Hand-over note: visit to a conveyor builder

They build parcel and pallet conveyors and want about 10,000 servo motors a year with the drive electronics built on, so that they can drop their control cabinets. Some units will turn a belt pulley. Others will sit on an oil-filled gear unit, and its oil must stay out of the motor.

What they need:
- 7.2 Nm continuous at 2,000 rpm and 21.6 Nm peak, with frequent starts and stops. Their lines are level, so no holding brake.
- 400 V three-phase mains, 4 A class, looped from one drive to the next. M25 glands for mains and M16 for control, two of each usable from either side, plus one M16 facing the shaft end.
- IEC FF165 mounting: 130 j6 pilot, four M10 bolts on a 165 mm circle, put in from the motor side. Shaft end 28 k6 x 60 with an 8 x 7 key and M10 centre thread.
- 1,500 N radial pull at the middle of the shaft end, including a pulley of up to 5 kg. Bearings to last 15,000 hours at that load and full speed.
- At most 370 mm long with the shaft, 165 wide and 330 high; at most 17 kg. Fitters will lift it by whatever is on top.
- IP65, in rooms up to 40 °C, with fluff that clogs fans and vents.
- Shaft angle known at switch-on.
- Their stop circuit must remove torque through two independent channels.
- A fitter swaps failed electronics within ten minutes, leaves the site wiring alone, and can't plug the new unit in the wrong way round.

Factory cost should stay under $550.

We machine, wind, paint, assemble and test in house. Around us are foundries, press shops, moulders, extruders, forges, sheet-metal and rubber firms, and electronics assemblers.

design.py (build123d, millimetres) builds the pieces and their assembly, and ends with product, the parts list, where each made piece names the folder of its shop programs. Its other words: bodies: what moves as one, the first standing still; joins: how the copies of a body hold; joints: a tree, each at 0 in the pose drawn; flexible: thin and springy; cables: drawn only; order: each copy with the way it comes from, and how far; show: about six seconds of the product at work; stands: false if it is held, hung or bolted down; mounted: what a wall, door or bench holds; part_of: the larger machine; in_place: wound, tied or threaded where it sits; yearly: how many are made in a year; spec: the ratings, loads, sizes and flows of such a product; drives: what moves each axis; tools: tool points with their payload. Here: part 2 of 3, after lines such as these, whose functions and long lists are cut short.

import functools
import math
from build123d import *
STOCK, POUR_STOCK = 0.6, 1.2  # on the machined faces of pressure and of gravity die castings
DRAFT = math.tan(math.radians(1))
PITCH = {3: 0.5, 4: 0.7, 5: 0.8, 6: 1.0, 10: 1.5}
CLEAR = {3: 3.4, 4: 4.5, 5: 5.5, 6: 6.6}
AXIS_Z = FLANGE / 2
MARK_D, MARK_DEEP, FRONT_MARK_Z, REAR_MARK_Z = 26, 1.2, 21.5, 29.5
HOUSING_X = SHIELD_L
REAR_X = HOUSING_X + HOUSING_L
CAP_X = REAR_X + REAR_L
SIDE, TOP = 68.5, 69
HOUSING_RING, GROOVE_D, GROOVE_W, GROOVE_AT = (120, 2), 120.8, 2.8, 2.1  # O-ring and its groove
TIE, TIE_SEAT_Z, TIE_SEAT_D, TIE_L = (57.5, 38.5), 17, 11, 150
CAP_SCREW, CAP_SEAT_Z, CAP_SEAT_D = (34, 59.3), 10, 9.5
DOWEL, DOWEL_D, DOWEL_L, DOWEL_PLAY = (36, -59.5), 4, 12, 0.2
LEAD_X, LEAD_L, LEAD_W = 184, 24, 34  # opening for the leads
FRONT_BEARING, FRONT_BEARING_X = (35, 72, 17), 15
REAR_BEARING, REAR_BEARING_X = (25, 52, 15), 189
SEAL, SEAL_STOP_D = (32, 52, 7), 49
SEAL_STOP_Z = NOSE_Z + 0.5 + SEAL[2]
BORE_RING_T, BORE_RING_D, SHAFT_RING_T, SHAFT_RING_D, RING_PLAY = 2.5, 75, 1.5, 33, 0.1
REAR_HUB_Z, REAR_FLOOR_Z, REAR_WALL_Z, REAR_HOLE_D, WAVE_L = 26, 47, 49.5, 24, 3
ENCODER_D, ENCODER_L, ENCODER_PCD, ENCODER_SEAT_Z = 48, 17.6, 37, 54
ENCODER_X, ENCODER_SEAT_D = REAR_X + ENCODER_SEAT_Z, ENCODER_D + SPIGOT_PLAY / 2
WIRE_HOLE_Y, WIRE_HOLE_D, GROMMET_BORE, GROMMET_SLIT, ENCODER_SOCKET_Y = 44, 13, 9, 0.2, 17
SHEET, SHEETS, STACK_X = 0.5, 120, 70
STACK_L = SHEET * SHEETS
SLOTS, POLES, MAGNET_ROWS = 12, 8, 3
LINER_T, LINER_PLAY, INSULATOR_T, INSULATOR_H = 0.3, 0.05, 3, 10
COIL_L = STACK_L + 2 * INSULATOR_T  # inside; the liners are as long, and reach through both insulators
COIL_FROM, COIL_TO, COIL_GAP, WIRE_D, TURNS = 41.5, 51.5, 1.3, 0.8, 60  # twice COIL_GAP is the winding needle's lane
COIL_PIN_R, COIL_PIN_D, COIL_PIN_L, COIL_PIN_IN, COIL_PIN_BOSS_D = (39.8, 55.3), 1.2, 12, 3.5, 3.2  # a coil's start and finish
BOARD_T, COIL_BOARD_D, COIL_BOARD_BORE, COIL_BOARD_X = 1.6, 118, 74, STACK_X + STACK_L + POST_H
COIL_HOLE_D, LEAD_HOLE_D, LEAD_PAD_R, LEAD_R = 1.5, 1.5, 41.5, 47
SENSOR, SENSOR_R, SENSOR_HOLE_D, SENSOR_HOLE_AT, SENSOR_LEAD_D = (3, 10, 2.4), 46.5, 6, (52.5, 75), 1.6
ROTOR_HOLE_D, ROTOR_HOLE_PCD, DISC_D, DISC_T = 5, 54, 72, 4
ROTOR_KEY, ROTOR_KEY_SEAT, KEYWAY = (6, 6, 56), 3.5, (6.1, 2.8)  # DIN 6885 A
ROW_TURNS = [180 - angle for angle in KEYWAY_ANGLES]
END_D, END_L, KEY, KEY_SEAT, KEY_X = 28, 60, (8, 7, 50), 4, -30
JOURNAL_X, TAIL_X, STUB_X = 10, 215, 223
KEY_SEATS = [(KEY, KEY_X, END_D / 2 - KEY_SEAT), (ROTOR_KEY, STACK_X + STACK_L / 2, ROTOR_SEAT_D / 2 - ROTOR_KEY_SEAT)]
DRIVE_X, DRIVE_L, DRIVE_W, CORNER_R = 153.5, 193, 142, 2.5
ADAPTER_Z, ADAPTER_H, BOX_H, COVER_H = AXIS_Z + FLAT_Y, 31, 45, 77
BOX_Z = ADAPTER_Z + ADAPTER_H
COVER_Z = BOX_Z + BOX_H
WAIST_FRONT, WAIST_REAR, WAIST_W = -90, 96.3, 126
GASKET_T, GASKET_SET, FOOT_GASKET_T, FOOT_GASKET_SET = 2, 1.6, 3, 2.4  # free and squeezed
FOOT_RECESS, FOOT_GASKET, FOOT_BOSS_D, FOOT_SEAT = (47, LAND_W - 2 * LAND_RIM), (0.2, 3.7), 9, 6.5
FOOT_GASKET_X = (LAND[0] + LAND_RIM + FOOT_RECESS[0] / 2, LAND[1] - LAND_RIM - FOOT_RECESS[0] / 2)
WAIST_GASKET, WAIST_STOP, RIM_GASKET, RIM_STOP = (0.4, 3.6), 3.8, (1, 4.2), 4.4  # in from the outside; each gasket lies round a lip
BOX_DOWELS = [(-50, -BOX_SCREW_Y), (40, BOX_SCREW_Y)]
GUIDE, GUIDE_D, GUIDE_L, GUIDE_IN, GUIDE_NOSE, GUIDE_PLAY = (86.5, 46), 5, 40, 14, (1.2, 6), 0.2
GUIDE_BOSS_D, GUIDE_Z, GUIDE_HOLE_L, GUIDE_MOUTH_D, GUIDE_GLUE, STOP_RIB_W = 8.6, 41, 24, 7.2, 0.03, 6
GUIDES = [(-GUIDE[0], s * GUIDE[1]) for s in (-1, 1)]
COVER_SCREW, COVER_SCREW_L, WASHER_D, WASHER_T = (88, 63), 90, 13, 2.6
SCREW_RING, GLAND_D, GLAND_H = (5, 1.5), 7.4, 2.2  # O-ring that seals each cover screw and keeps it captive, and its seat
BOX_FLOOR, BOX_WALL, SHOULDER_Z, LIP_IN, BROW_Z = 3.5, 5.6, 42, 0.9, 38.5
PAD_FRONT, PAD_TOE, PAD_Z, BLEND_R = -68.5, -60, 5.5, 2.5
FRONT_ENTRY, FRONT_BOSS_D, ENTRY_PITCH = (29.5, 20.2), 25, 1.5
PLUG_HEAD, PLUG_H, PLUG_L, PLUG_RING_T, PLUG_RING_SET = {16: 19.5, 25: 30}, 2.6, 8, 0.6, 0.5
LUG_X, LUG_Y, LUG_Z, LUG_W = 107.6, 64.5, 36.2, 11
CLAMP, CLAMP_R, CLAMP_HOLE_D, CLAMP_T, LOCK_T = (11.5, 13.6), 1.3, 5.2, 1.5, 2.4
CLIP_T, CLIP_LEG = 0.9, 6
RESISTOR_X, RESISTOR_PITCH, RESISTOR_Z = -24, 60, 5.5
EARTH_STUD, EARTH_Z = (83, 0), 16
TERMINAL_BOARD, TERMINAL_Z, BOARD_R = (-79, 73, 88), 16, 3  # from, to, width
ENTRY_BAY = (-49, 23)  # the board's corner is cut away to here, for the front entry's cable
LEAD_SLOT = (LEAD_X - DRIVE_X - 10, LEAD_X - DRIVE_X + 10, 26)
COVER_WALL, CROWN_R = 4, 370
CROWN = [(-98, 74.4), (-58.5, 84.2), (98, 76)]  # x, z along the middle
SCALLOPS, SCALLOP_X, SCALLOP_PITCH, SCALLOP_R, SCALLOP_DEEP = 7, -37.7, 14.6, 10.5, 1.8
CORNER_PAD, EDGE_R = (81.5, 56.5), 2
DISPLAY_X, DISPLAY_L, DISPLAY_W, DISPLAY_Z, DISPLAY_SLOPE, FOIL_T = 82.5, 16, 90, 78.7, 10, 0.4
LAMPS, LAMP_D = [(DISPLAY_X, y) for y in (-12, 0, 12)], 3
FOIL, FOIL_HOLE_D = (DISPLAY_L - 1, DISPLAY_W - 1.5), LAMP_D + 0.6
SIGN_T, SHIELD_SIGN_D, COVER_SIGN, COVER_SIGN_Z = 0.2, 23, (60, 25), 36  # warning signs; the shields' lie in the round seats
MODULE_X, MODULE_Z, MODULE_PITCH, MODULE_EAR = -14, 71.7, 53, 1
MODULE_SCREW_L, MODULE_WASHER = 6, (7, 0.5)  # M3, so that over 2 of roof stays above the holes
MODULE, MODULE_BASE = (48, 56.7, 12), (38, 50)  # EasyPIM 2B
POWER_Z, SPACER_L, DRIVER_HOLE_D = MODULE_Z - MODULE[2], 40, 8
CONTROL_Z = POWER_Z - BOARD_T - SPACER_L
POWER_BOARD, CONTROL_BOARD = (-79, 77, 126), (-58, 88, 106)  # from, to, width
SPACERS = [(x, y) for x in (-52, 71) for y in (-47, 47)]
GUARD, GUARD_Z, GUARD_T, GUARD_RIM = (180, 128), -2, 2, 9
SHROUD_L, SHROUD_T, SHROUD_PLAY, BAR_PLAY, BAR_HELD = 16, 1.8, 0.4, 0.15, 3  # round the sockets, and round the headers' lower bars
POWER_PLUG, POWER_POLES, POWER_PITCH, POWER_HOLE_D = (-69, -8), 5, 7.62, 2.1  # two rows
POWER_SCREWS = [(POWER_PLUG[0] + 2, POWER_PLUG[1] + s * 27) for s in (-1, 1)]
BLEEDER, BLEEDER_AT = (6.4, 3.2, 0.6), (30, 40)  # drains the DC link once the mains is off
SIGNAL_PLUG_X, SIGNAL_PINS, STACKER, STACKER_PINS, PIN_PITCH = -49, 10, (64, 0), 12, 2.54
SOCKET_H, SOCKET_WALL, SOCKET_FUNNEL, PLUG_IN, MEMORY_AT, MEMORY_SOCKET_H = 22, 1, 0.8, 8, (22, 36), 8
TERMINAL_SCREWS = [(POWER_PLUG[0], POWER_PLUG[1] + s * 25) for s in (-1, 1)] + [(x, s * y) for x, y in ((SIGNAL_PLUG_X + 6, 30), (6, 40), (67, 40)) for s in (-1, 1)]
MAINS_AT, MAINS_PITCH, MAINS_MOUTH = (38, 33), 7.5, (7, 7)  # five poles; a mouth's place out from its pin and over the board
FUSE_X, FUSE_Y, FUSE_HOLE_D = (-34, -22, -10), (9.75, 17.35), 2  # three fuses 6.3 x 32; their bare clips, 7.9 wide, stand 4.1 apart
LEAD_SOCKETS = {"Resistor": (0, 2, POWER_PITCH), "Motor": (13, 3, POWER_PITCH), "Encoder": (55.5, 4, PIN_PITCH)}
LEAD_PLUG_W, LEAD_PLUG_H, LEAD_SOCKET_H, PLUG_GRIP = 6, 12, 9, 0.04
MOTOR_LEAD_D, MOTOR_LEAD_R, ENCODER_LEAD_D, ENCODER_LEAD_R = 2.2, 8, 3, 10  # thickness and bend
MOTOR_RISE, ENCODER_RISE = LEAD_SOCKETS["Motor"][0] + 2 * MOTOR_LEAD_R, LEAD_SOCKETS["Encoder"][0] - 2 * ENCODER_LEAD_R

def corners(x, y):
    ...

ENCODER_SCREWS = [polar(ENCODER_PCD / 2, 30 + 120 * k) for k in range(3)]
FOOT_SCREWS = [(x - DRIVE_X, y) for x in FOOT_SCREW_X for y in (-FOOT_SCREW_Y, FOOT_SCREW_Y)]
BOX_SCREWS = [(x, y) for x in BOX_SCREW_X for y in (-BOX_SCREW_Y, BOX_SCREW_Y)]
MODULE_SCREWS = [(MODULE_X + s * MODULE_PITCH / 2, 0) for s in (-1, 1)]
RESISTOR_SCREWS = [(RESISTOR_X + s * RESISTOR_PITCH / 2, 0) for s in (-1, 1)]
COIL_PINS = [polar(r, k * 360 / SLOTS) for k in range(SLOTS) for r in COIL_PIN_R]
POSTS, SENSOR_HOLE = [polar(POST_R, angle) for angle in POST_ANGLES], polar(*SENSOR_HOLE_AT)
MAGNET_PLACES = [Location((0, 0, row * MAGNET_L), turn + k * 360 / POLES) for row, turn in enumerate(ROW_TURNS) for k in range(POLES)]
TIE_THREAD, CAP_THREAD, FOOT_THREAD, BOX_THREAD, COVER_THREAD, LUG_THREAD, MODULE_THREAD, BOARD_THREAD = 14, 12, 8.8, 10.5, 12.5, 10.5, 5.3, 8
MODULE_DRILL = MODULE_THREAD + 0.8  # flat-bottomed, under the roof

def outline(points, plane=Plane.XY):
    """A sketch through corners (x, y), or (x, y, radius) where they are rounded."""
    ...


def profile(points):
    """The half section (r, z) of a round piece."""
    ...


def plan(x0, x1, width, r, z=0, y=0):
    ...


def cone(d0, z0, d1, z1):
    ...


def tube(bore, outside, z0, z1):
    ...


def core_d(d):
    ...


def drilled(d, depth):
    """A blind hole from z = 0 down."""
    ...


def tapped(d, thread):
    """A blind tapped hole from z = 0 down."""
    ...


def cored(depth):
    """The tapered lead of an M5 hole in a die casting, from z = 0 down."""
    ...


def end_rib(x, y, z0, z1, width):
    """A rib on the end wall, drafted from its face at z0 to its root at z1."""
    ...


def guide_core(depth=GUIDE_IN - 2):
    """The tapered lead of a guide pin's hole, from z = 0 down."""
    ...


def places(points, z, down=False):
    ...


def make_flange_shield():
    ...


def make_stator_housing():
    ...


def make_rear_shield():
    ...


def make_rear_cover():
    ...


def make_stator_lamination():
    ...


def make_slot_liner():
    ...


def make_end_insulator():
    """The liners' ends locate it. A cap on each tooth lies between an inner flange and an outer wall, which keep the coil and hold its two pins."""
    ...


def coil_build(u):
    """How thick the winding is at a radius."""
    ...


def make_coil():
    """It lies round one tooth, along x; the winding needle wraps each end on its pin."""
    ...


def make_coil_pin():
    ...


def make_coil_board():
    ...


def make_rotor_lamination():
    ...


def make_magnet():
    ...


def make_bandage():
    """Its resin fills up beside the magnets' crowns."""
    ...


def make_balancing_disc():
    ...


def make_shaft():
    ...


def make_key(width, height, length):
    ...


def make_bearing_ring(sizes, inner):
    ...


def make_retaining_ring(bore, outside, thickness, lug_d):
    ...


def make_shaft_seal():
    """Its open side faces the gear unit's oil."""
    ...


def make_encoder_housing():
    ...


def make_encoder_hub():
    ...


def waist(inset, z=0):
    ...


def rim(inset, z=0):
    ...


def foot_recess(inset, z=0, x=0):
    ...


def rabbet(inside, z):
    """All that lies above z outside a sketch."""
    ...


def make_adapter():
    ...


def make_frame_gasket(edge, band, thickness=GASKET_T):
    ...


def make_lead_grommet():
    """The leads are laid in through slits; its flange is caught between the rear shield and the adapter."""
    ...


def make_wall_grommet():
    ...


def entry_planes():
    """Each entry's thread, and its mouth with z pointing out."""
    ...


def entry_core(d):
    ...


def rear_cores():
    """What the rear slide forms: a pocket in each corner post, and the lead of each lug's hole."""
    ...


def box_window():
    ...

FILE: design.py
def pad_outline(y, grow):
    """The entry pad from the side; its front edge sweeps back toward the bottom."""
    low, rear = PAD_Z - grow, DRIVE_L / 2 + 2
    with BuildSketch(Plane.XZ.offset(-y)) as sketch:
        with BuildLine():
            front = PAD_FRONT - grow / 4
            ThreePointArc((front, SHOULDER_Z), (front + 1.6, SHOULDER_Z / 2), (PAD_TOE - grow / 8, low))
            Polyline((PAD_TOE - grow / 8, low), (rear, low), (rear, SHOULDER_Z), (front, SHOULDER_Z))
        make_face()
    return sketch.sketch


def entry_pad(side):
    with BuildPart() as part:
        loft([pad_outline(side * DRIVE_W / 2, 0), pad_outline(side * (WAIST_W / 2 - 0.5), PAD_Z + 0.4)], ruled=True)
        face = part.faces().sort_by(Axis.Y)[-1 if side > 0 else 0]
        fillet([e for e in face.edges() if e.center().Z < SHOULDER_Z - 1 and e.center().X < DRIVE_L / 2], EDGE_R)
    return part.part


@functools.cache
def connection_box_casting():
    half_l, half_w, top = DRIVE_L / 2, DRIVE_W / 2, BOX_H + STOCK
    inner_l, inner_w = half_l - BOX_WALL, DRIVE_W - 2 * BOX_WALL
    with BuildPart() as room:
        loft([plan(WAIST_FRONT + 3.4, 0, WAIST_W - 7, 4, BOX_FLOOR), plan(-inner_l, 0, inner_w - 0.4, 4, SHOULDER_Z - 4), plan(-inner_l - 0.2, 0, inner_w, 4, top)], ruled=True)
        loft([plan(PAD_TOE + 6, inner_l - 1.2, WAIST_W - 4, 4, BOX_FLOOR), plan(PAD_TOE + 4, inner_l - 1, inner_w - 1.2, 4, PAD_Z + 2.5),
              plan(PAD_TOE - 1, inner_l, inner_w + 0.4, 4, top)], ruled=True)
        for x, y in corners(*COVER_SCREW):  # posts
            x, y = x + math.copysign(5, x), y + math.copysign(5, y)
            loft([plan(x - 10.4, x + 10.4, 20.8, 5.4, 0, y), plan(x - 9.6, x + 9.6, 19.2, 4.6, top, y)], ruled=True, mode=Mode.SUBTRACT)
        for x, y in GUIDES:
            add([end_rib(x, y, GUIDE_Z, 0, GUIDE_BOSS_D), end_rib(-x, -y, GUIDE_Z, 0, STOP_RIB_W)], mode=Mode.SUBTRACT)
    with BuildPart() as part:
        loft([plan(WAIST_FRONT, half_l + 5, WAIST_W, CORNER_R, -STOCK), plan(0.2 - half_l, half_l + 5, DRIVE_W - 0.4, CORNER_R, SHOULDER_Z)], ruled=True)
        # the front entry's boss, blended into the wall, and the brow over it
        y, z, r, brow = *FRONT_ENTRY, FRONT_BOSS_D / 2, half_w - 4
        with BuildSketch(Plane.YZ.offset(-half_l - 5)):
            with BuildLine():
                Polyline((y - r, z - 0.5), (y - r - 1.2, SHOULDER_Z), (y + r + 1.2, SHOULDER_Z), (y + r, z - 0.5))
                ThreePointArc((y + r, z - 0.5), (y, z - r), (y - r, z - 0.5))
            make_face()
        extrude(amount=13)
        fillet([e for e in part.edges(Select.NEW) if e.center().Z < BROW_Z], BLEND_R)
        split(bisect_by=Plane.YZ.offset(-half_l))
        extrude(outline([(1 - brow, BROW_Z), (brow - 1, BROW_Z), (brow, SHOULDER_Z), (-brow, SHOULDER_Z)], Plane.YZ.offset(-half_l)), 8, dir=(1, 0, 0))
        add([entry_pad(s) for s in (-1, 1)])
        split(bisect_by=Plane((half_l, 0, SHOULDER_Z), z_dir=(-1, 0, DRAFT)))
        loft([rim(LIP_IN - 0.5, SHOULDER_Z), rim(LIP_IN - 0.4, top)], ruled=True)
        # earth lugs
        for s in (-1, 1):
            low = LUG_Z - LUG_W / 2
            loft([plan(half_l - 3, LUG_X + STOCK - 0.2, LUG_W - 0.6, 1, low, s * LUG_Y), plan(half_l - 3, LUG_X + STOCK + 0.1, LUG_W, 1, SHOULDER_Z, s * LUG_Y)], ruled=True)
            web = outline([(half_l - 2, low - 4.5), (LUG_X - 0.4, LUG_Z - 2), (LUG_X - 0.2, SHOULDER_Z), (half_l - 2, SHOULDER_Z)], Plane.XZ.offset(-s * half_w))
            extrude(web, 2.5, dir=(0, -s, 0))
        add(room.part, mode=Mode.SUBTRACT)
        # bosses of the board and the earth stud, the resistor's pad, the window for the leads
        with Locations(*TERMINAL_SCREWS):
            add(cone(8.6, BOX_FLOOR - 1, 7, TERMINAL_Z + STOCK))
        with Locations(EARTH_STUD):
            add(cone(10.2, BOX_FLOOR - 1, 9.4, EARTH_Z + STOCK))
        x0, x1 = RESISTOR_X - RESISTOR_PITCH / 2 - 6, RESISTOR_X + RESISTOR_PITCH / 2 + 6
        loft([plan(x0 - 1, x1 + 1, 36, 4, BOX_FLOOR - 1), plan(x0, x1, 34, 4, RESISTOR_Z + STOCK)], ruled=True)
        add(box_window(), mode=Mode.SUBTRACT)
        for d, mouth in entry_planes():
            with Locations(mouth):
                add(entry_core(d), mode=Mode.SUBTRACT)
        with Locations(*places(corners(*COVER_SCREW), top)):
            add(cored(13.5), mode=Mode.SUBTRACT)
        with Locations(*places(GUIDES, GUIDE_Z)):
            add(guide_core(), mode=Mode.SUBTRACT)
            add(cone(GUIDE_D - 2, -2.3, GUIDE_MOUTH_D, 0), mode=Mode.SUBTRACT)
        add(rear_cores(), mode=Mode.SUBTRACT)
    return part.part


def make_connection_box():
    with BuildPart() as part:
        add(connection_box_casting())
        extrude(rim(-20), -2, mode=Mode.SUBTRACT)
        extrude(rim(-20, BOX_H), 2, mode=Mode.SUBTRACT)
        add(rabbet(rim(RIM_STOP, BOX_H - GASKET_SET), BOX_H - GASKET_SET), mode=Mode.SUBTRACT)
        add(rabbet(rim(LIP_IN, SHOULDER_Z), SHOULDER_Z), mode=Mode.SUBTRACT)
        with Locations(*places(TERMINAL_SCREWS, TERMINAL_Z), *places([EARTH_STUD], EARTH_Z)):
            add(cone(12, 0, 12, 1), mode=Mode.SUBTRACT)
        extrude(plan(RESISTOR_X - RESISTOR_PITCH / 2 - 7, RESISTOR_X + RESISTOR_PITCH / 2 + 7, 36, 4, RESISTOR_Z), 1, mode=Mode.SUBTRACT)
        with Locations(*places(corners(*COVER_SCREW), BOX_H)):
            add(tapped(5, COVER_THREAD), mode=Mode.SUBTRACT)
        with Locations(*places(TERMINAL_SCREWS, TERMINAL_Z)):
            add(tapped(3, BOARD_THREAD), mode=Mode.SUBTRACT)
        with Locations((*EARTH_STUD, EARTH_Z)):
            add(tapped(5, LUG_THREAD), mode=Mode.SUBTRACT)
        with Locations(*RESISTOR_SCREWS):
            Hole(3 / 2)
        with Locations(*BOX_SCREWS):
            Hole(CLEAR[5] / 2)
        with Locations(*BOX_DOWELS):
            Hole((DOWEL_D + DOWEL_PLAY) / 2)
        with Locations(*places(GUIDES, GUIDE_Z)):
            add(drilled(GUIDE_D + GUIDE_PLAY, GUIDE_HOLE_L), mode=Mode.SUBTRACT)
        for d, mouth in entry_planes():
            with Locations(mouth):
                add(cone(d, -12, d, 0), mode=Mode.SUBTRACT)
        with Locations(*lug_planes()):
            Box(20, 20, 2, align=(Align.CENTER, Align.CENTER, Align.MIN), mode=Mode.SUBTRACT)
            add(tapped(5, LUG_THREAD), mode=Mode.SUBTRACT)
    return part.part


def lug_planes():
    return [Plane((LUG_X, s * LUG_Y, LUG_Z), x_dir=(0, 1, 0), z_dir=(1, 0, 0)) for s in (-1, 1)]


def make_blanking_plug(d):
    """A flat head with a rounded rim and a cross recess, on a hollow thread."""
    r, arm = PLUG_HEAD[d] / 2, d / 5
    with BuildPart() as part:
        revolve(profile([(0, PLUG_H), (r - 0.15, PLUG_H, 1.2), (r, 0), (d / 2, 0), (d / 2, 0.6 - PLUG_L), (d / 2 - 0.6, -PLUG_L), (d / 2 - 2.1, -PLUG_L),
                         (d / 2 - 2.4, -0.2, 0.6), (arm, -0.2), (1.8, -2.4), (0, -2.4)]), Axis.Z)
        with BuildPart(mode=Mode.PRIVATE) as slot:
            extrude(outline([(-1.2, -0.4), (1.2, -0.4), (arm, PLUG_H), (-arm, PLUG_H)], Plane.XZ), d / 30, both=True)
        with PolarLocations(0, 2, angular_range=180):
            add(slot.part, mode=Mode.SUBTRACT)
    return part.part


def make_earth_clamp():
    with BuildPart() as part:
        with BuildSketch():
            RectangleRounded(*CLAMP, CLAMP_R)
            Circle(CLAMP_HOLE_D / 2, mode=Mode.SUBTRACT)
        extrude(amount=CLAMP_T)
    return part.part


def make_earth_clip():
    """Its legs straddle the lug, and its back keeps the copper wire off the aluminium."""
    y = CLAMP[1] / 2
    half = [(y - CLIP_T, 0), (y - CLIP_T, -CLIP_LEG), (y, -CLIP_LEG), (y, CLIP_T, CLIP_T)]
    with BuildPart() as part:
        extrude(outline(half + [(-p[0], *p[1:]) for p in reversed(half)], Plane.YZ), CLAMP[0] / 2, both=True)
        Hole(CLAMP_HOLE_D / 2)
    return part.part


def make_braking_resistor():
    with BuildPart() as part:
        extrude(plan(-RESISTOR_PITCH / 2 - 5, RESISTOR_PITCH / 2 + 5, 30, 3), 1.5)
        extrude(plan(5 - RESISTOR_PITCH / 2, RESISTOR_PITCH / 2 - 5, 30, 3), 6)
        with GridLocations(RESISTOR_PITCH, 0, 2, 1):
            Hole(CLEAR[3] / 2)
    return part.part


# ---------------------------------------------------------------- inverter

def crown_z(x):
    (x0, z0), (x1, z1) = CROWN[:2] if x < CROWN[1][0] else CROWN[1:]
    return z0 + (z1 - z0) * (x - x0) / (x1 - x0)


CROWN_AXIS = Axis((0, 0, CROWN[1][1] - CROWN_R), (1, 0, 0))


def above_crown(down):
    """All that lies over the cover's crowned roof, lowered by down."""
    with BuildPart() as part:
        section = outline([(CROWN[0][0], CROWN[0][1] - down), (CROWN[1][0], CROWN[1][1] - down, 12), (CROWN[2][0], CROWN[2][1] - down), (CROWN[2][0], 110), (CROWN[0][0], 110)], Plane.XZ)
        revolve(section.rotate(CROWN_AXIS, -15), CROWN_AXIS, 30)
    return part.part


def scallop(x):
    """One of the grooves across the roof."""
    with BuildSketch(Plane.XZ) as section:
        with Locations((x, crown_z(x) + SCALLOP_R - SCALLOP_DEEP)):
            Circle(SCALLOP_R)
    with BuildPart() as part:
        revolve(section.sketch.rotate(CROWN_AXIS, -14), CROWN_AXIS, 28)
    return part.part


def cover_block(inset):
    with BuildPart() as part:
        loft([rim(inset - DRAFT * STOCK, -STOCK), rim(inset + DRAFT * 90, 90)], ruled=True)
    return part.part


def display_plane():
    return Plane((DISPLAY_X, 0, DISPLAY_Z), x_dir=(1, 0, -math.tan(math.radians(DISPLAY_SLOPE))), z_dir=(math.tan(math.radians(DISPLAY_SLOPE)), 0, 1))


def module_seat(grow, z):
    """The pad over the power module's copper base."""
    half = MODULE_BASE[0] / 2 + grow
    return plan(MODULE_X - half, MODULE_X + half, MODULE_BASE[1] + 2 * grow, 3, z)


def screw_cores():
    """The cover screws' holes: the core's pin meets the cavity's, which also forms the O-ring's seat."""
    meet = COVER_H - 24
    with BuildPart() as upper:
        add(cone(5.8, meet, 6.7, COVER_H - GLAND_H))
        add(cone(GLAND_D - 0.05, COVER_H - GLAND_H, GLAND_D + 0.05, COVER_H))
    return cone(7.7, -STOCK, 5.8, meet), upper.part


def wall_tops(cover):
    return [e for f in cover.faces() if f.bounding_box().min.Z < 0 for e in f.edges() if e.bounding_box().min.Z > COVER_H / 2]


@functools.cache
def inverter_cover_casting():
    x0, x1 = DISPLAY_X - DISPLAY_L / 2, DISPLAY_X + DISPLAY_L / 2
    with BuildPart() as room:
        add(cover_block(COVER_WALL))
        for x, y in corners(*COVER_SCREW):
            sx, sy = math.copysign(3, x), math.copysign(3, y)
            loft([plan(x + sx - 9.2, x + sx + 9.2, 18.4, 6, -1, y + sy), plan(x + sx - 10.4, x + sx + 10.4, 20.8, 7, COVER_H, y + sy)], ruled=True, mode=Mode.SUBTRACT)
        with Locations(*GUIDES):
            add(cone(GUIDE_BOSS_D, -2, GUIDE_BOSS_D + 1.6, COVER_H + 5), mode=Mode.SUBTRACT)
        add([end_rib(*at, -2, COVER_H + 5, COVER_WALL) for at in GUIDES], mode=Mode.SUBTRACT)
        with Locations(*SPACERS, *POWER_SCREWS):
            add(cone(7, POWER_Z - STOCK, 8.2, COVER_H + 5), mode=Mode.SUBTRACT)
        loft([module_seat(0, MODULE_Z - STOCK / 2), module_seat(0.7, COVER_H + 5)], ruled=True, mode=Mode.SUBTRACT)
        with Locations(*MODULE_SCREWS):
            add(cone(7.5, MODULE_Z - STOCK / 2, 8.5, COVER_H + 5), mode=Mode.SUBTRACT)
        add(above_crown(COVER_WALL + 1.2), mode=Mode.SUBTRACT)
        loft([plan(x0 + inset, x1 - inset, DISPLAY_W - 2 * inset, 2, DISPLAY_Z - down) for inset, down in ((2.5, 12), (3, 5))], ruled=True)  # cores out the display's pad
    with BuildPart() as pads:
        for x, y in corners(CORNER_PAD[0] + 15, CORNER_PAD[1] + 15):
            loft([plan(x - 12.5, x + 12.5, 25, 3.5, COVER_H + 2, y), plan(x - 28, x + 28, 56, 14, COVER_H - 11, y)], ruled=True)
        add(cover_block(0), mode=Mode.INTERSECT)
    with BuildPart() as display:
        loft([plan(x0 - 0.6, x1 + 0.6, DISPLAY_W + 1.2, 2.5, COVER_H - 6), plan(x0 + 0.2, x1 - 0.2, DISPLAY_W - 0.4, 2, COVER_H + 6)], ruled=True)
        split(bisect_by=display_plane(), keep=Keep.BOTTOM)
    with BuildPart() as part:
        add(cover_block(0))
        add(above_crown(0), mode=Mode.SUBTRACT)
        add(pads.part)
        # the pads blend into the roof, the walls' round edge runs up their flanks, and their tops are flat
        roof = [f for f in part.faces() if f.bounding_box().min.Z > COVER_H / 2 and f.bounding_box().size.Y > DRIVE_W / 2]
        fillet([e for f in roof for e in f.edges() if e not in wall_tops(part) and e.bounding_box().size.Y < DRIVE_W / 2], BLEND_R)
        fillet([e for e in wall_tops(part) if e.bounding_box().min.Z < COVER_H], EDGE_R)
        for x, y in corners(CORNER_PAD[0] + 15, CORNER_PAD[1] + 15):
            extrude(plan(x - 16, x + 16, 32, 5, COVER_H, y), 3, mode=Mode.SUBTRACT)
        for k in range(SCALLOPS):
            x = SCALLOP_X + k * SCALLOP_PITCH
            add(scallop(x), mode=Mode.SUBTRACT)
        add(display.part)
        add(room.part, mode=Mode.SUBTRACT)
        with Locations(*corners(*COVER_SCREW)):
            add(screw_cores(), mode=Mode.SUBTRACT)
        with Locations(*places(GUIDES, -STOCK, down=True)):
            add(guide_core(), mode=Mode.SUBTRACT)
    return part.part


def make_inverter_cover():
    with BuildPart() as part:
        add(inverter_cover_casting())
        extrude(rim(-5), -2, mode=Mode.SUBTRACT)
        with Locations(*SPACERS, *POWER_SCREWS):
            add(cone(10, POWER_Z - 1, 10, POWER_Z), mode=Mode.SUBTRACT)
        extrude(plan(MODULE_X - MODULE_PITCH / 2 - 7, MODULE_X + MODULE_PITCH / 2 + 7, MODULE[1] + 4, 2, MODULE_Z), -1, mode=Mode.SUBTRACT)
        with Locations(*places(SPACERS + POWER_SCREWS, POWER_Z, down=True)):
            add(tapped(3, BOARD_THREAD), mode=Mode.SUBTRACT)
        with Locations(*places(MODULE_SCREWS, MODULE_Z, down=True)):
            add(cone(3, -MODULE_THREAD, 3, 0), mode=Mode.SUBTRACT)
            add(cone(core_d(3), -MODULE_DRILL, core_d(3), 0), mode=Mode.SUBTRACT)
        with Locations(*places(GUIDES, 0, down=True)):
            add(drilled(GUIDE_D, GUIDE_IN), mode=Mode.SUBTRACT)
        with Locations(*LAMPS):
            Hole(LAMP_D / 2 + 0.05)
    return part.part


def make_guide_pin():
    r, out = (GUIDE_D - GUIDE_GLUE) / 2, GUIDE_L - GUIDE_IN
    with BuildPart() as part:
        revolve(profile([(0, -out), (GUIDE_NOSE[0] / 2, -out, 0.5), (r, GUIDE_NOSE[1] - out, 4), (r, GUIDE_IN - 0.8), (r - 0.3, GUIDE_IN), (0, GUIDE_IN)]), Axis.Z)
    return part.part


def pin_field(at, rows, poles, pitch):
    """A connector's pins, counted across its rows."""
    return [(at[0] + (row - (rows - 1) / 2) * pitch, at[1] + (k - (poles - 1) / 2) * pitch) for k in range(poles) for row in range(rows)]


def power_pins():
    return pin_field(POWER_PLUG, 2, POWER_POLES, POWER_PITCH)


def board_corners(x0, x1, width, bay=None):
    """A rectangle, less a bay at its far front corner."""
    y = width / 2
    return [(x0, -y), (x1, -y), (x1, y), *([(bay[0], y), bay, (x0, bay[1])] if bay else [(x0, y)])]


def board(size, holes):
    with BuildPart() as part:
        extrude(outline([(*p, BOARD_R) for p in board_corners(*size)]), BOARD_T, dir=(0, 0, 1))
        for d, points in holes:
            with Locations(*points):
                Hole(d / 2)
    return part.part


def make_terminal_board():
    with BuildPart() as part:
        clips = [(x, s * y) for x in FUSE_X for y in FUSE_Y for s in (-1, 1)]
        leads = [pin for name in ("Resistor", "Motor") for pin in pin_field((LEAD_SOCKETS[name][0], 0), 1, *LEAD_SOCKETS[name][1:])]
        add(board((*TERMINAL_BOARD, ENTRY_BAY), [(3.2, TERMINAL_SCREWS), (POWER_HOLE_D, power_pins() + leads), (FUSE_HOLE_D, clips)]))
        extrude(plan(*LEAD_SLOT, BOARD_R), BOARD_T, mode=Mode.SUBTRACT)
    return part.part


def make_power_board():
    """It hangs face down, so its own y is turned round."""
    holes = [(3.2, SPACERS + POWER_SCREWS), (DRIVER_HOLE_D, MODULE_SCREWS), (POWER_HOLE_D, power_pins())]
    return board(POWER_BOARD, [(d, [(x, -y) for x, y in points]) for d, points in holes])


def make_control_board():
    return board(CONTROL_BOARD, [(3.2, SPACERS)])


def make_bleed_resistor():
    with BuildPart() as part:
        Box(*BLEEDER, align=(Align.CENTER, Align.CENTER, Align.MIN))
    return part.part


def make_power_module():
    with BuildPart() as part:
        extrude(plan(-MODULE[0] / 2, MODULE[0] / 2, MODULE[1], 3), MODULE[2])
        extrude(plan(-MODULE_PITCH / 2 - 5, MODULE_PITCH / 2 + 5, 12, 4), MODULE_EAR)
        with GridLocations(MODULE_PITCH, 0, 2, 1):
            add(cone(9, MODULE_EAR, 9, MODULE[2]), mode=Mode.SUBTRACT)
            Hole(CLEAR[4] / 2)
    return part.part


def make_header(rows, poles, pitch, length, free):
    """Pointed pins along z in two insulating bars; free: how far they stand out of the second."""
    with BuildPart() as part:
        for z in (0, length - free - 4):
            with Locations((0, 0, z + 2)):
                Box(rows * pitch, poles * pitch, 4)
        with GridLocations(pitch, pitch, rows, poles):
            add(cone(pitch / 4, 0, pitch / 4, length - pitch / 4))
            add(cone(pitch / 4, length - pitch / 4, pitch / 12, length))
    return part.part


def make_socket(rows, poles, pitch):
    with BuildPart() as part:
        with Locations((0, 0, SOCKET_H / 2)):
            Box(rows * pitch + 2 * SOCKET_WALL, poles * pitch + 2 * SOCKET_WALL, SOCKET_H)
        with GridLocations(pitch, pitch, rows, poles):
            add(cone(pitch / 4, SOCKET_H - PLUG_IN - 1, pitch / 4, SOCKET_H), mode=Mode.SUBTRACT)
            add(cone(pitch / 4, SOCKET_H - 1.5 * SOCKET_FUNNEL, pitch / 4 + 2 * SOCKET_FUNNEL, SOCKET_H), mode=Mode.SUBTRACT)
    return part.part


def keyed_outline(poles, pitch, tight=0):
    """One corner is cut, so that the plug goes in one way only."""
    x, y = (LEAD_PLUG_W + tight) / 2, poles * pitch / 2
    return outline([(-x, -y), (x, -y), (x, y - 1.5), (x - 1.5, y), (-x, y)], Plane.XY.offset(2))


def make_lead_socket(poles, pitch):
    with BuildPart() as part:
        extrude(plan(-LEAD_PLUG_W / 2 - 1, LEAD_PLUG_W / 2 + 1, poles * pitch + 2, 0.5), LEAD_SOCKET_H)
        extrude(keyed_outline(poles, pitch), LEAD_SOCKET_H, dir=(0, 0, 1), mode=Mode.SUBTRACT)
    return part.part


def make_lead_plug(poles, pitch):
    with BuildPart() as part:
        extrude(keyed_outline(poles, pitch, PLUG_GRIP), LEAD_PLUG_H - 2, dir=(0, 0, 1))
    return part.part


def make_memory_socket():
    with BuildPart() as part:
        extrude(plan(-6, 6, 7, 0.5), MEMORY_SOCKET_H)
        extrude(plan(-4.5, 4.5, 4, 0.5, 2), MEMORY_SOCKET_H, mode=Mode.SUBTRACT)
    return part.part


def make_memory_module():
    with BuildPart() as part:
        extrude(plan(-4.5, 4.5, 4 + PLUG_GRIP, 0.5, 2), MEMORY_SOCKET_H)
        extrude(plan(-9, 9, 8, 2, MEMORY_SOCKET_H), 16)
    return part.part


def make_spacer():
    with BuildPart() as part:
        with BuildSketch():
            RegularPolygon(5.5 / 2, 6, major_radius=False)
        extrude(amount=SPACER_L)
        add(cone(3, -8, 3, 0))
        add(cone(3, SPACER_L - BOARD_THREAD, 3, SPACER_L), mode=Mode.SUBTRACT)
    return part.part


def guard_outline(inset, z):
    with BuildSketch(Plane.XY.offset(z)) as sketch:
        Rectangle(GUARD[0] - 2 * inset, GUARD[1] - 2 * inset)
        for x, y in corners(GUARD[0] / 2, GUARD[1] / 2):  # round the posts, and at the front the guide pins' bosses too
            with Locations((x, y)):
                RectangleRounded(21 + 2 * inset, (19 if x > 0 else GUARD[1] - 2 * GUIDE[1] + GUIDE_BOSS_D + 4) + 2 * inset, 4 + inset, mode=Mode.SUBTRACT)
    return sketch.sketch


# Middle, length and width of the openings for the two headers' bars and for the memory module, and of the shrouds' insides
BARS = [(at, 2 * pitch + 2 * BAR_PLAY, poles * pitch + 2 * BAR_PLAY) for at, poles, pitch in ((POWER_PLUG, POWER_POLES, POWER_PITCH), ((SIGNAL_PLUG_X, 0), SIGNAL_PINS, PIN_PITCH))]
GUARD_WINDOWS = [*BARS, (MEMORY_AT, 19.5, 9.5)]
SHROUDS = [(at, *(size + 2 * (SOCKET_WALL + SHROUD_PLAY - BAR_PLAY) for size in sizes)) for at, *sizes in BARS]
GUARD_POST_H = CONTROL_Z - BOARD_T - GUARD_Z


def window_section(window, grow, z):
    (x, y), length, width = window
    return plan(x - length / 2 - grow, x + length / 2 + grow, width + 2 * grow, 0.3 + grow, z, y)


def guard_window(window):
    with BuildPart() as part:
        loft([window_section(window, 0, 0), window_section(window, 0.04, BAR_HELD), window_section(window, 1.2, GUARD_RIM)], ruled=True)
    return part.part


def guard_post_core():
    return cone(8.2, 0, 7, GUARD_POST_H - GUARD_T)

def make_guard():
    with BuildPart() as part:
        loft([guard_outline(0.3, 0), guard_outline(0, GUARD_RIM)], ruled=True)
        loft([guard_outline(GUARD_T + 0.1, GUARD_T), guard_outline(GUARD_T - 0.2, GUARD_RIM)], ruled=True, mode=Mode.SUBTRACT)
        for window in GUARD_WINDOWS:
            loft([window_section(window, SHROUD_T + 0.75, GUARD_T), window_section(window, SHROUD_T + 0.6, GUARD_RIM)], ruled=True)
            add(guard_window(window), mode=Mode.SUBTRACT)
        for window in SHROUDS:
            loft([window_section(window, SHROUD_T - 0.2, -SHROUD_L), window_section(window, SHROUD_T, 0)], ruled=True)
            loft([window_section(window, 1, -SHROUD_L), window_section(window, 0.2, 1.5 - SHROUD_L), window_section(window, 0, 0)], ruled=True, mode=Mode.SUBTRACT)
        with Locations(*SPACERS):
            add(cone(12, GUARD_T, 10.6, GUARD_POST_H))
            add(guard_post_core(), mode=Mode.SUBTRACT)
            Hole(CLEAR[3] / 2)
    return part.part


def make_display_foil():
    with BuildPart() as part:
        with BuildSketch():
            RectangleRounded(*FOIL, 2)
            with Locations(*[(0, y) for x, y in LAMPS]):
                Circle(FOIL_HOLE_D / 2, mode=Mode.SUBTRACT)
        extrude(amount=FOIL_T)
    return part.part


def make_cover_sign():
    with BuildPart() as part:
        extrude(plan(-COVER_SIGN[0] / 2, COVER_SIGN[0] / 2, COVER_SIGN[1], 2), SIGN_T)
    return part.part


def sign_plane(x, y, z, side, slope=0):
    """A sign's place on one side, with its z pointing out."""
    return Plane((x, side * y, z), x_dir=(-side, 0, 0), z_dir=(0, side, slope))


def make_sensor():
    with BuildPart() as part:
        Box(*SENSOR, align=(Align.CENTER, Align.CENTER, Align.MIN))
    return part.part


# ---------------------------------------------------------------- standard parts

def make_screw(kind, d, length):
    """ISO 4762 (socket), ISO 4017 or DIN 931 (hexagon) or ISO 7045 (pan); the shank points to -z."""
    with BuildPart() as part:
        revolve(profile([(0, 0), (d / 2, 0), (d / 2, 0.12 * d - length), (0.38 * d, -length), (0, -length)]), Axis.Z)
        if kind == "socket":
            r, key = {3: (2.75, 2.5), 4: (3.5, 3), 5: (4.25, 4), 6: (5, 5)}[d]
            revolve(profile([(0, 0), (r, 0), (r, 0.9 * d), (0.9 * r, d), (0, d)]), Axis.Z)
            with BuildSketch(Plane.XY.offset(d)):
                RegularPolygon(key / 2, 6, major_radius=False)
            extrude(amount=-0.55 * d, mode=Mode.SUBTRACT)
        elif kind == "hexagon":
            with BuildSketch():
                RegularPolygon(0.8 * d, 6, major_radius=False)
            extrude(amount=0.7 * d)
            revolve(profile([(0.8 * d, 0.7 * d), (d, 0.7 * d), (d, 0.58 * d)]), Axis.Z, mode=Mode.SUBTRACT)
        else:
            r, h = {3: (2.8, 2.4), 4: (4, 3.1)}[d]
            revolve(profile([(0, 0), (r, 0), (r, h, 0.5 * h), (0, h)]), Axis.Z)
            with Locations((0, 0, h)):
                Box(d, 0.6, h, mode=Mode.SUBTRACT)
                Box(0.6, d, h, mode=Mode.SUBTRACT)
    return part.part


def make_module_screw():
    d, t = MODULE_WASHER
    with BuildPart() as part:
        add(cone(d, 0, d, t))
        with Locations((0, 0, t)):
            add(make_screw("pan", 3, MODULE_SCREW_L))
    return part.part


def make_stepped_washer(outside, thickness):
    with BuildPart() as part:
        revolve(profile([(2.65, 0), (outside / 2, 0), (outside / 2, 0.55 * thickness, 0.4), (4.6, 0.55 * thickness), (4.6, thickness, 0.4), (2.65, thickness)]), Axis.Z)
    return part.part


def make_o_ring(bore, cord):
    with BuildPart() as part:
        Torus((bore + cord) / 2, cord / 2)
    return part.part


def make_dowel():
    with BuildPart() as part:
        add(cone(DOWEL_D, 0, DOWEL_D, DOWEL_L))
        chamfer(part.edges().filter_by(GeomType.CIRCLE), 0.4)
    return part.part


# ---------------------------------------------------------------- the product

def axial(x, at=(0, 0), turn=0, forward=False):
    """The place of a motor piece: its z along the shaft at x, toward the rear unless forward."""
    return Plane.YZ.shift_origin((0, 0, AXIS_Z)).location * Location((*at, x), (0, 180 * forward, turn))


def upright(z, at=(0, 0), down=False):
    return Location((DRIVE_X + at[0], at[1], z), (180 * down, 0, 0))


BOARD_TOP = BOX_Z + TERMINAL_Z + BOARD_T
PIN_TIP = BOARD_TOP + SOCKET_H - PLUG_IN
POWER_FACE, CONTROL_FACE = COVER_Z + POWER_Z - BOARD_T, COVER_Z + CONTROL_Z - BOARD_T
PIPE_FROM = CONTROL_Z + 2
SENSOR_X = STACK_X + STACK_L + INSULATOR_T + coil_build(SENSOR_R)
SENSOR_SLOPE = 180 / SLOTS
PLUG_TURNS = [0, 45, 45, 0] * 2 + [0]

if __name__ == "__main__":
    stator_lamination, rotor_lamination, liner, insulator = make_stator_lamination(), make_rotor_lamination(), make_slot_liner(), make_end_insulator()
    coil, magnet, disc, o_ring, dowel, spacer = make_coil(), make_magnet(), make_balancing_disc(), make_o_ring(*HOUSING_RING), make_dowel(), make_spacer()
    coil_pin, guide_pin, module_screw = make_coil_pin(), make_guide_pin(), make_module_screw()
    keys = [Plane((x, -floor, AXIS_Z), x_dir=(1, 0, 0), z_dir=(0, -1, 0)).location for size, x, floor in KEY_SEATS]
    plugs = {d: make_blanking_plug(d) for d in PLUG_HEAD}
    plug_rings = {d: tube(d, PLUG_HEAD[d] - 0.5, 0, PLUG_RING_T) for d in PLUG_HEAD}
    mouths = [(d, Location((DRIVE_X, 0, BOX_Z)) * mouth.location * Rotation(0, 0, turn)) for (d, mouth), turn in zip(entry_planes(), PLUG_TURNS)]
    earths = [Location((DRIVE_X, 0, BOX_Z)) * lug.location for lug in lug_planes()] + [upright(BOX_Z + EARTH_Z, EARTH_STUD)]
    clip, clamp, lock_washer, cover_washer = make_earth_clip(), make_earth_clamp(), make_stepped_washer(10, LOCK_T), make_stepped_washer(WASHER_D, WASHER_T)
    screw, screw_ring = functools.cache(make_screw), make_o_ring(*SCREW_RING)
    foot_gasket = make_frame_gasket(foot_recess, FOOT_GASKET, FOOT_GASKET_T)
    pipe = cone(LAMP_D, 0, LAMP_D, DISPLAY_Z - PIPE_FROM)
    shield_sign, cover_sign = cone(SHIELD_SIGN_D, 0, SHIELD_SIGN_D, SIGN_T), make_cover_sign()
    ring_x = FRONT_BEARING_X + FRONT_BEARING[2]
    lead_at = {name: upright(BOARD_TOP, (x, 0)) for name, (x, poles, pitch) in LEAD_SOCKETS.items()}
    lead_sockets = {name: make_lead_socket(*size[1:]) for name, size in LEAD_SOCKETS.items()}
    lead_plugs = {name: make_lead_plug(*size[1:]) for name, size in LEAD_SOCKETS.items()}
    assembly = Compound(children=[
        axial(0) * make_flange_shield(),  # Flange shield-1
        axial(HOUSING_X) * make_stator_housing(),  # Stator housing-1
        axial(REAR_X) * make_rear_shield(),  # Rear shield-1
        axial(CAP_X) * make_rear_cover(),  # Rear cover-1
        *[axial(x + way * (GROOVE_AT + GROOVE_W / 2)) * o_ring for x, way in ((HOUSING_X, 1), (REAR_X, -1), (CAP_X, 1))],  # Housing O-ring
        *[axial(x, DOWEL) * dowel for x in (HOUSING_X - DOWEL_L / 2 - 1, REAR_X - DOWEL_L / 2 + 1)],  # Dowel
        *[axial(REAR_X + TIE_SEAT_Z, at) * screw("socket", 6, TIE_L) for at in corners(*TIE)],  # Tie screw
        *[axial(CAP_X + CAP_SEAT_Z, at) * screw("socket", 5, 20) for at in corners(*CAP_SCREW)],  # Rear cover screw
        *[axial(STACK_X + k * SHEET) * stator_lamination for k in range(SHEETS)],  # Stator lamination
        *[axial(STACK_X - INSULATOR_T, turn=k * 360 / SLOTS) * liner for k in range(SLOTS)],  # Slot liner
        axial(STACK_X, forward=True) * insulator,  # End insulator-1
        axial(STACK_X + STACK_L) * insulator,  # End insulator-2
        *[axial(STACK_X + STACK_L + INSULATOR_H - COIL_PIN_IN, at) * coil_pin for at in COIL_PINS],  # Coil pin
        *[axial(STACK_X + STACK_L / 2, turn=k * 360 / SLOTS) * coil for k in range(SLOTS)],  # Coil
        axial(SENSOR_X, (0, SENSOR_R), 90) * Rotation(0, -SENSOR_SLOPE, 0) * make_sensor(),  # Temperature sensor-1
        axial(COIL_BOARD_X) * make_coil_board(),  # Coil board-1
        axial(0) * make_shaft(),  # Shaft-1
        keys[0] * make_key(*KEY),  # Key-1
        keys[1] * make_key(*ROTOR_KEY),  # Rotor key-1
        *[axial(x) * disc for x in (STACK_X - DISC_T, STACK_X + STACK_L)],  # Balancing disc
        *[axial(STACK_X + k * SHEET, turn=ROW_TURNS[k * MAGNET_ROWS // SHEETS]) * rotor_lamination for k in range(SHEETS)],  # Rotor lamination
        *[axial(STACK_X) * at * magnet for at in MAGNET_PLACES],  # Magnet
        axial(STACK_X) * make_bandage(),  # Bandage-1
        axial(FRONT_BEARING_X) * make_bearing_ring(FRONT_BEARING, True),  # Front bearing inner ring-1
        axial(FRONT_BEARING_X) * make_bearing_ring(FRONT_BEARING, False),  # Front bearing outer ring-1
        axial(REAR_BEARING_X) * make_bearing_ring(REAR_BEARING, True),  # Rear bearing inner ring-1
        axial(REAR_BEARING_X) * make_bearing_ring(REAR_BEARING, False),  # Rear bearing outer ring-1
        axial(ring_x) * make_retaining_ring(64, BORE_RING_D, BORE_RING_T, 64),  # Bore retaining ring-1
        axial(FRONT_BEARING_X - SHAFT_RING_T) * make_retaining_ring(SHAFT_RING_D, 41, SHAFT_RING_T, 41),  # Shaft retaining ring-1
        axial(REAR_X + REAR_FLOOR_Z - WAVE_L) * tube(44, 51.5, 0, WAVE_L),  # Wave spring-1
        axial(SEAL_STOP_Z - SEAL[2]) * make_shaft_seal(),  # Shaft seal-1
        axial(ENCODER_X) * make_encoder_housing(),  # Encoder housing-1
        axial(TAIL_X) * make_encoder_hub(),  # Encoder hub-1
        *[axial(ENCODER_X + ENCODER_L - 4, at) * screw("socket", 3, 20) for at in ENCODER_SCREWS],  # Encoder screw
        axial(STUB_X + 2) * screw("socket", 4, 10),  # Encoder hub screw-1
        axial(REAR_X + REAR_WALL_Z, (0, WIRE_HOLE_Y)) * make_wall_grommet(),  # Wall grommet-1
        upright(ADAPTER_Z) * make_lead_grommet(),  # Lead grommet-1
        *[upright(ADAPTER_Z + (FOOT_GASKET_SET - FOOT_GASKET_T) / 2, (x, 0)) * foot_gasket for x in FOOT_GASKET_X],  # Foot gasket
        upright(ADAPTER_Z) * make_adapter(),  # Adapter-1
        *[upright(ADAPTER_Z + FOOT_SEAT, at) * screw("socket", 5, 14) for at in FOOT_SCREWS],  # Adapter screw
        upright(BOX_Z - (GASKET_SET + GASKET_T) / 2) * make_frame_gasket(waist, WAIST_GASKET),  # Box gasket-1
        *[upright(BOX_Z - DOWEL_L / 2 - 1, at) * dowel for at in BOX_DOWELS],  # Dowel
        upright(BOX_Z) * make_connection_box(),  # Connection box-1
        *[upright(BOX_Z + BOX_FLOOR, at) * screw("socket", 5, 12) for at in BOX_SCREWS],  # Box screw
        *[at * Pos(0, 0, PLUG_RING_SET) * plugs[d] for d, at in mouths if d == 16],  # Small blanking plug
        *[at * Pos(0, 0, PLUG_RING_SET) * plugs[d] for d, at in mouths if d == 25],  # Large blanking plug
        *[at * Pos(0, 0, (PLUG_RING_SET - PLUG_RING_T) / 2) * plug_rings[d] for d, at in mouths if d == 16],  # Small plug seal
        *[at * Pos(0, 0, (PLUG_RING_SET - PLUG_RING_T) / 2) * plug_rings[d] for d, at in mouths if d == 25],  # Large plug seal
        *[at * clip for at in earths],  # Earth clip
        *[at * Pos(0, 0, CLIP_T) * clamp for at in earths],  # Earth clamp
        *[at * Pos(0, 0, CLIP_T + CLAMP_T) * lock_washer for at in earths],  # Earth washer
        *[at * Pos(0, 0, CLIP_T + CLAMP_T + LOCK_T) * screw("hexagon", 5, 14) for at in earths],  # Earth screw
        upright(BOX_Z + RESISTOR_Z, (RESISTOR_X, 0)) * make_braking_resistor(),  # Braking resistor-1
        *[upright(BOX_Z + RESISTOR_Z + 1.5, at) * screw("pan", 3, 6) for at in RESISTOR_SCREWS],  # Resistor screw
        upright(BOX_Z + TERMINAL_Z) * make_terminal_board(),  # Terminal board-1
        upright(BOARD_TOP, POWER_PLUG) * make_socket(2, POWER_POLES, POWER_PITCH),  # Power socket-1
        upright(BOARD_TOP, (SIGNAL_PLUG_X, 0)) * make_socket(2, SIGNAL_PINS, PIN_PITCH),  # Signal socket-1
        lead_at["Resistor"] * lead_sockets["Resistor"],  # Resistor socket-1
        lead_at["Resistor"] * lead_plugs["Resistor"],  # Resistor plug-1
        lead_at["Motor"] * lead_sockets["Motor"],  # Motor socket-1
        lead_at["Motor"] * lead_plugs["Motor"],  # Motor plug-1
        lead_at["Encoder"] * lead_sockets["Encoder"],  # Encoder socket-1
        lead_at["Encoder"] * lead_plugs["Encoder"],  # Encoder plug-1
        *[upright(BOARD_TOP, at) * screw("pan", 3, 8) for at in TERMINAL_SCREWS],  # Board screw
        upright(COVER_Z - (GASKET_SET + GASKET_T) / 2) * make_frame_gasket(rim, RIM_GASKET),  # Cover gasket-1
        upright(COVER_Z) * make_inverter_cover(),  # Inverter cover-1
        *[upright(COVER_Z, at) * guide_pin for at in GUIDES],  # Guide pin
        upright(COVER_Z) * display_plane().location * make_display_foil(),  # Display foil-1
        *[upright(COVER_Z + PIPE_FROM, at) * pipe for at in LAMPS],  # Light pipe
        *[sign_plane(x, SIDE - MARK_DEEP, AXIS_Z, s).location * shield_sign for s in (-1, 1) for x in (FRONT_MARK_Z, REAR_X + REAR_MARK_Z)],  # Shield sign
        *[upright(COVER_Z) * sign_plane(0, DRIVE_W / 2 - DRAFT * COVER_SIGN_Z, COVER_SIGN_Z, s, DRAFT).location * cover_sign for s in (-1, 1)],  # Cover sign
        upright(COVER_Z + MODULE_Z, (MODULE_X, 0), down=True) * make_power_module(),  # Power module-1
        *[upright(COVER_Z + MODULE_Z - MODULE_EAR, at, down=True) * module_screw for at in MODULE_SCREWS],  # Module screw
        upright(COVER_Z + POWER_Z, down=True) * make_power_board(),  # Power board-1
        upright(POWER_FACE, BLEEDER_AT, down=True) * make_bleed_resistor(),  # Bleed resistor-1
        *[upright(POWER_FACE, at, down=True) * screw("pan", 3, 8) for at in POWER_SCREWS],  # Board screw
        upright(POWER_FACE, POWER_PLUG, down=True) * make_header(2, POWER_POLES, POWER_PITCH, POWER_FACE - PIN_TIP, PLUG_IN + 2),  # Power plug-1
        upright(POWER_FACE, STACKER, down=True) * make_header(2, STACKER_PINS, PIN_PITCH, SPACER_L - SOCKET_H + PLUG_IN, PLUG_IN + 2),  # Board stacker-1
        *[upright(POWER_FACE, at, down=True) * spacer for at in SPACERS],  # Spacer
        upright(COVER_Z + CONTROL_Z, down=True) * make_control_board(),  # Control board-1
        upright(COVER_Z + CONTROL_Z, STACKER) * make_socket(2, STACKER_PINS, PIN_PITCH),  # Stacker socket-1
        upright(CONTROL_FACE, (SIGNAL_PLUG_X, 0), down=True) * make_header(2, SIGNAL_PINS, PIN_PITCH, CONTROL_FACE - PIN_TIP, PLUG_IN + 2),  # Signal plug-1
        upright(CONTROL_FACE, MEMORY_AT, down=True) * make_memory_socket(),  # Memory socket-1
        upright(CONTROL_FACE, MEMORY_AT, down=True) * make_memory_module(),  # Memory module-1
        upright(COVER_Z + GUARD_Z) * make_guard(),  # Guard-1
        *[upright(CONTROL_FACE - GUARD_T, at, down=True) * screw("pan", 3, 10) for at in SPACERS],  # Guard screw
        *[upright(COVER_Z + COVER_H - GLAND_H / 2, at) * screw_ring for at in corners(*COVER_SCREW)],  # Screw O-ring
        *[upright(COVER_Z + COVER_H, at) * cover_washer for at in corners(*COVER_SCREW)],  # Cover washer
        *[upright(COVER_Z + COVER_H + WASHER_T, at) * screw("hexagon", 5, COVER_SCREW_L) for at in corners(*COVER_SCREW)],  # Cover screw
    ])


def copies(name, first, last=None):
    """Name-1 to Name-first, or Name-first to Name-last."""
    return [f"{name}-{k}" for k in (range(first, last + 1) if last else range(1, first + 1))]


def thread(d, start, way, length, male=False, pitch=None):
    return {"male": male, "d": d, "pitch": pitch or PITCH[d], "from": list(start), "to": [a + b * length for a, b in zip(start, way)]}


def put(names, way=None, travel=30):
    names = [names] if isinstance(names, str) else names
    return {"put": names, "from": list(way), "travel": travel} if way else {"put": names}


def cable(d, finish, points):
    """A lead through fixed points; each has the way that it runs there."""
    return {"d": d, "finish": finish, "through": [["frame", list(at), list(way)] for at, way in points]}


def into_plug(name, y, r, x):
    """Up through the terminal board's slot at x, over in bends of radius r, and down into a plug."""
    end, top = DRIVE_X + LEAD_SOCKETS[name][0], BOARD_TOP + LEAD_PLUG_H
    s = 1 if end > x else -1
    crest = sorted({x + s * r, end - s * r}, reverse=s < 0)
    return [((x, y, top), UP), *[((at, y, top + r), (s, 0, 0)) for at in crest], ((end, y, top), DOWN)]


def motor_lead(pad, y):
    r, x, z = MOTOR_LEAD_R, DRIVE_X + MOTOR_RISE, AXIS_Z + LEAD_R
    return [((COIL_BOARD_X + BOARD_T, pad[0], AXIS_Z + pad[1]), REAR), ((x - r, y, z), REAR), ((x, y, z + r), UP), *into_plug("Motor", y, r, x)]


def resistor_lead(side):
    r, y, z = 7, side * POWER_PITCH / 2, BOX_Z + RESISTOR_Z + 3.5
    x = DRIVE_X + LEAD_SLOT[0] + 3.5
    start = (DRIVE_X + RESISTOR_X + RESISTOR_PITCH / 2 - 5, side * 8, z)
    return [(start, REAR), ((x - r, y, z), REAR), ((x, y, z + r), UP), *into_plug("Resistor", y, r, x)]


def from_encoder(y, r):
    """Out of the encoder's socket, and forward through the rear shield's wall."""
    x, z = ENCODER_X + ENCODER_L - 2, AXIS_Z + WIRE_HOLE_Y
    return [((x, y, AXIS_Z + ENCODER_SOCKET_Y + 3), UP), ((x, y, z - r), UP), ((x - r, y, z), FRONT)]


def encoder_lead():
    r, x, z = ENCODER_LEAD_R, DRIVE_X + ENCODER_RISE, AXIS_Z + WIRE_HOLE_Y
    return [*from_encoder(0, r), ((x + r, 0, z), FRONT), ((x, 0, z + r), UP), *into_plug("Encoder", 0, r, x)]


def sensor_lead():
    """It keeps to the far side of the motor's leads, and passes the coil board where that has no copper."""
    y, z, beside, r = SENSOR_HOLE[0], AXIS_Z + SENSOR_HOLE[1], 3, 3.5 * SENSOR_LEAD_D
    x = SENSOR_X + SENSOR[2] / 2
    return [*from_encoder(beside, 10), ((REAR_X + REAR_WALL_Z - 3, beside, AXIS_Z + WIRE_HOLE_Y), FRONT), ((LEAD_X, y, z), FRONT), ((x + r, y, z), FRONT),
            ((x, SENSOR[1] / 2, AXIS_Z + SENSOR_R), NEAR)]


def earth_lead():
    """From the last pole of the near mains terminal, over the board's corner to the stud."""
    r, z0, z1 = 10, BOARD_TOP + MAINS_MOUTH[1], BOX_Z + EARTH_Z + CLIP_T + CLAMP_T / 2
    x0, x1, y = DRIVE_X + MAINS_AT[0] + 2 * MAINS_PITCH, DRIVE_X + EARTH_STUD[0], -MAINS_AT[1] - MAINS_MOUTH[0]
    return [((x0, y, z0), NEAR), ((x0, y - 3, z0), NEAR), ((x0 + r, y - 3 - r, z0), REAR), ((x0 + 2 * r, y - 3, z0), FAR), ((x1, -CLAMP[1] / 2, z1), FAR)]


REAR, FRONT, UP, DOWN, NEAR, FAR = (1, 0, 0), (-1, 0, 0), (0, 0, 1), (0, 0, -1), (0, -1, 0), (0, 1, 0)
RED = "#d6402d paint"
STATOR_SHEETS, ROTOR_SHEETS, MAGNETS = copies("Stator lamination", SHEETS), copies("Rotor lamination", SHEETS), copies("Magnet", POLES * MAGNET_ROWS)
ROWS = [ROTOR_SHEETS[row * SHEETS // MAGNET_ROWS:(row + 1) * SHEETS // MAGNET_ROWS] for row in range(MAGNET_ROWS)]
PINS = copies("Coil pin", len(COIL_PINS))
SOCKETS = [f"{name} socket-1" for name in ("Power", "Signal", *LEAD_SOCKETS)]
ENCODER = "absolute kit encoder 48 mm, 18 bit, with electronic nameplate, RS-485, 5 V"
FRONT_BEARING_NAME, REAR_BEARING_NAME = "ball bearing 6207-2RS C3 35 x 72 x 17", "ball bearing 6205-2RS C3 25 x 52 x 15"

product = {
    "name": "Servo motor with integrated drive",
    "yearly": 10000,
    "pieces": {
        "Flange shield": {"folder": "flange_shield", "material": "aluminium A356", "finish": RED, "inside": "aluminium"},
        "Stator housing": {"folder": "stator_housing", "material": "aluminium 6063-T6", "finish": RED},
        "Rear shield": {"folder": "rear_shield", "material": "aluminium A356", "finish": RED},
        "Rear cover": {"folder": "rear_cover", "material": "aluminium A356", "finish": RED},
        "Stator lamination": {"folder": "stator_lamination", "material": "electrical steel M400-50A", "finish": "steel"},
        "End insulator": {"folder": "end_insulator", "material": "PA6-GF30 V0", "finish": "#2f6b46 plastic"},
        "Coil board": {"folder": "coil_board", "material": "FR4"},
        "Shaft": {"folder": "shaft", "material": "steel C45", "finish": "steel"},
        "Rotor lamination": {"folder": "rotor_lamination", "material": "electrical steel M400-50A", "finish": "steel"},
        "Balancing disc": {"folder": "balancing_disc", "material": "stainless steel 303", "finish": "stainless steel"},
        "Foot gasket": {"folder": "foot_gasket", "material": "rubber NBR", "finish": "black rubber"},
        "Adapter": {"folder": "adapter", "material": "aluminium A380", "finish": RED},
        "Box gasket": {"folder": "box_gasket", "material": "rubber NBR", "finish": "#a52f21 rubber"},
        "Connection box": {"folder": "connection_box", "material": "aluminium A380", "finish": RED,
                           "threads": [thread(d, mouth.origin, -mouth.z_dir, PLUG_L, pitch=ENTRY_PITCH) for d, mouth in entry_planes()]},
        "Earth clamp": {"folder": "earth_clamp", "material": "stainless steel 304", "finish": "stainless steel"},
        "Terminal board": {"folder": "terminal_board", "material": "FR4"},
        "Cover gasket": {"folder": "cover_gasket", "material": "rubber NBR", "finish": "#5e1a12 rubber"},
        "Inverter cover": {"folder": "inverter_cover", "material": "aluminium A380", "finish": RED},
        "Display foil": {"folder": "display_foil", "material": "PC", "finish": "dark grey plastic"},
        "Power board": {"folder": "power_board", "material": "FR4"},
        "Control board": {"folder": "control_board", "material": "FR4"},
        "Guard": {"folder": "guard", "material": "PC-ABS V0", "finish": "dark grey plastic"},
        "Housing O-ring": {"bought": "ORING {}x{}".format(*HOUSING_RING), "material": "rubber NBR"},
        "Dowel": {"bought": f"ISO2338 {DOWEL_D}x{DOWEL_L}"},
        # All screws without a spring washer come with a locking patch, which their standard names leave out
        "Tie screw": {"bought": f"ISO4762 M6x{TIE_L}"},
        "Rear cover screw": {"bought": "ISO4762 M5x20", "material": "stainless steel 304"},
        "Slot liner": {"bought": f"slot liner, aramid paper {LINER_T} x {COIL_L:.0f}, class H", "material": "card", "finish": "#e9dcb8 plastic", "grams": 0.9},
        "Coil pin": {"bought": f"tinned knurled press-in terminal pin {COIL_PIN_D} x {COIL_PIN_L}", "material": "brass C260", "finish": "tin", "grams": 0.1},
        # Only the wire is bought: the maker needle-winds it on the teeth
        "Coil": {"bought": f"enamelled copper winding wire {WIRE_D}, class F, {TURNS} turns", "material": "copper", "finish": "copper", "grams": 47},
        "Temperature sensor": {"bought": "PT1000 winding sensor with lead and keyed plug, reinforced insulation to EN 61800-5-1, tested at 4 kV", "material": "PPS-GF40", "finish": "white plastic", "grams": 0.2},
        "Key": {"bought": "parallel key DIN 6885 A 8 x 7 x 50", "material": "steel C45", "finish": "steel", "grams": 21},
        "Rotor key": {"bought": "parallel key DIN 6885 A {} x {} x {}".format(*ROTOR_KEY), "material": "steel C45", "finish": "steel", "grams": 15},
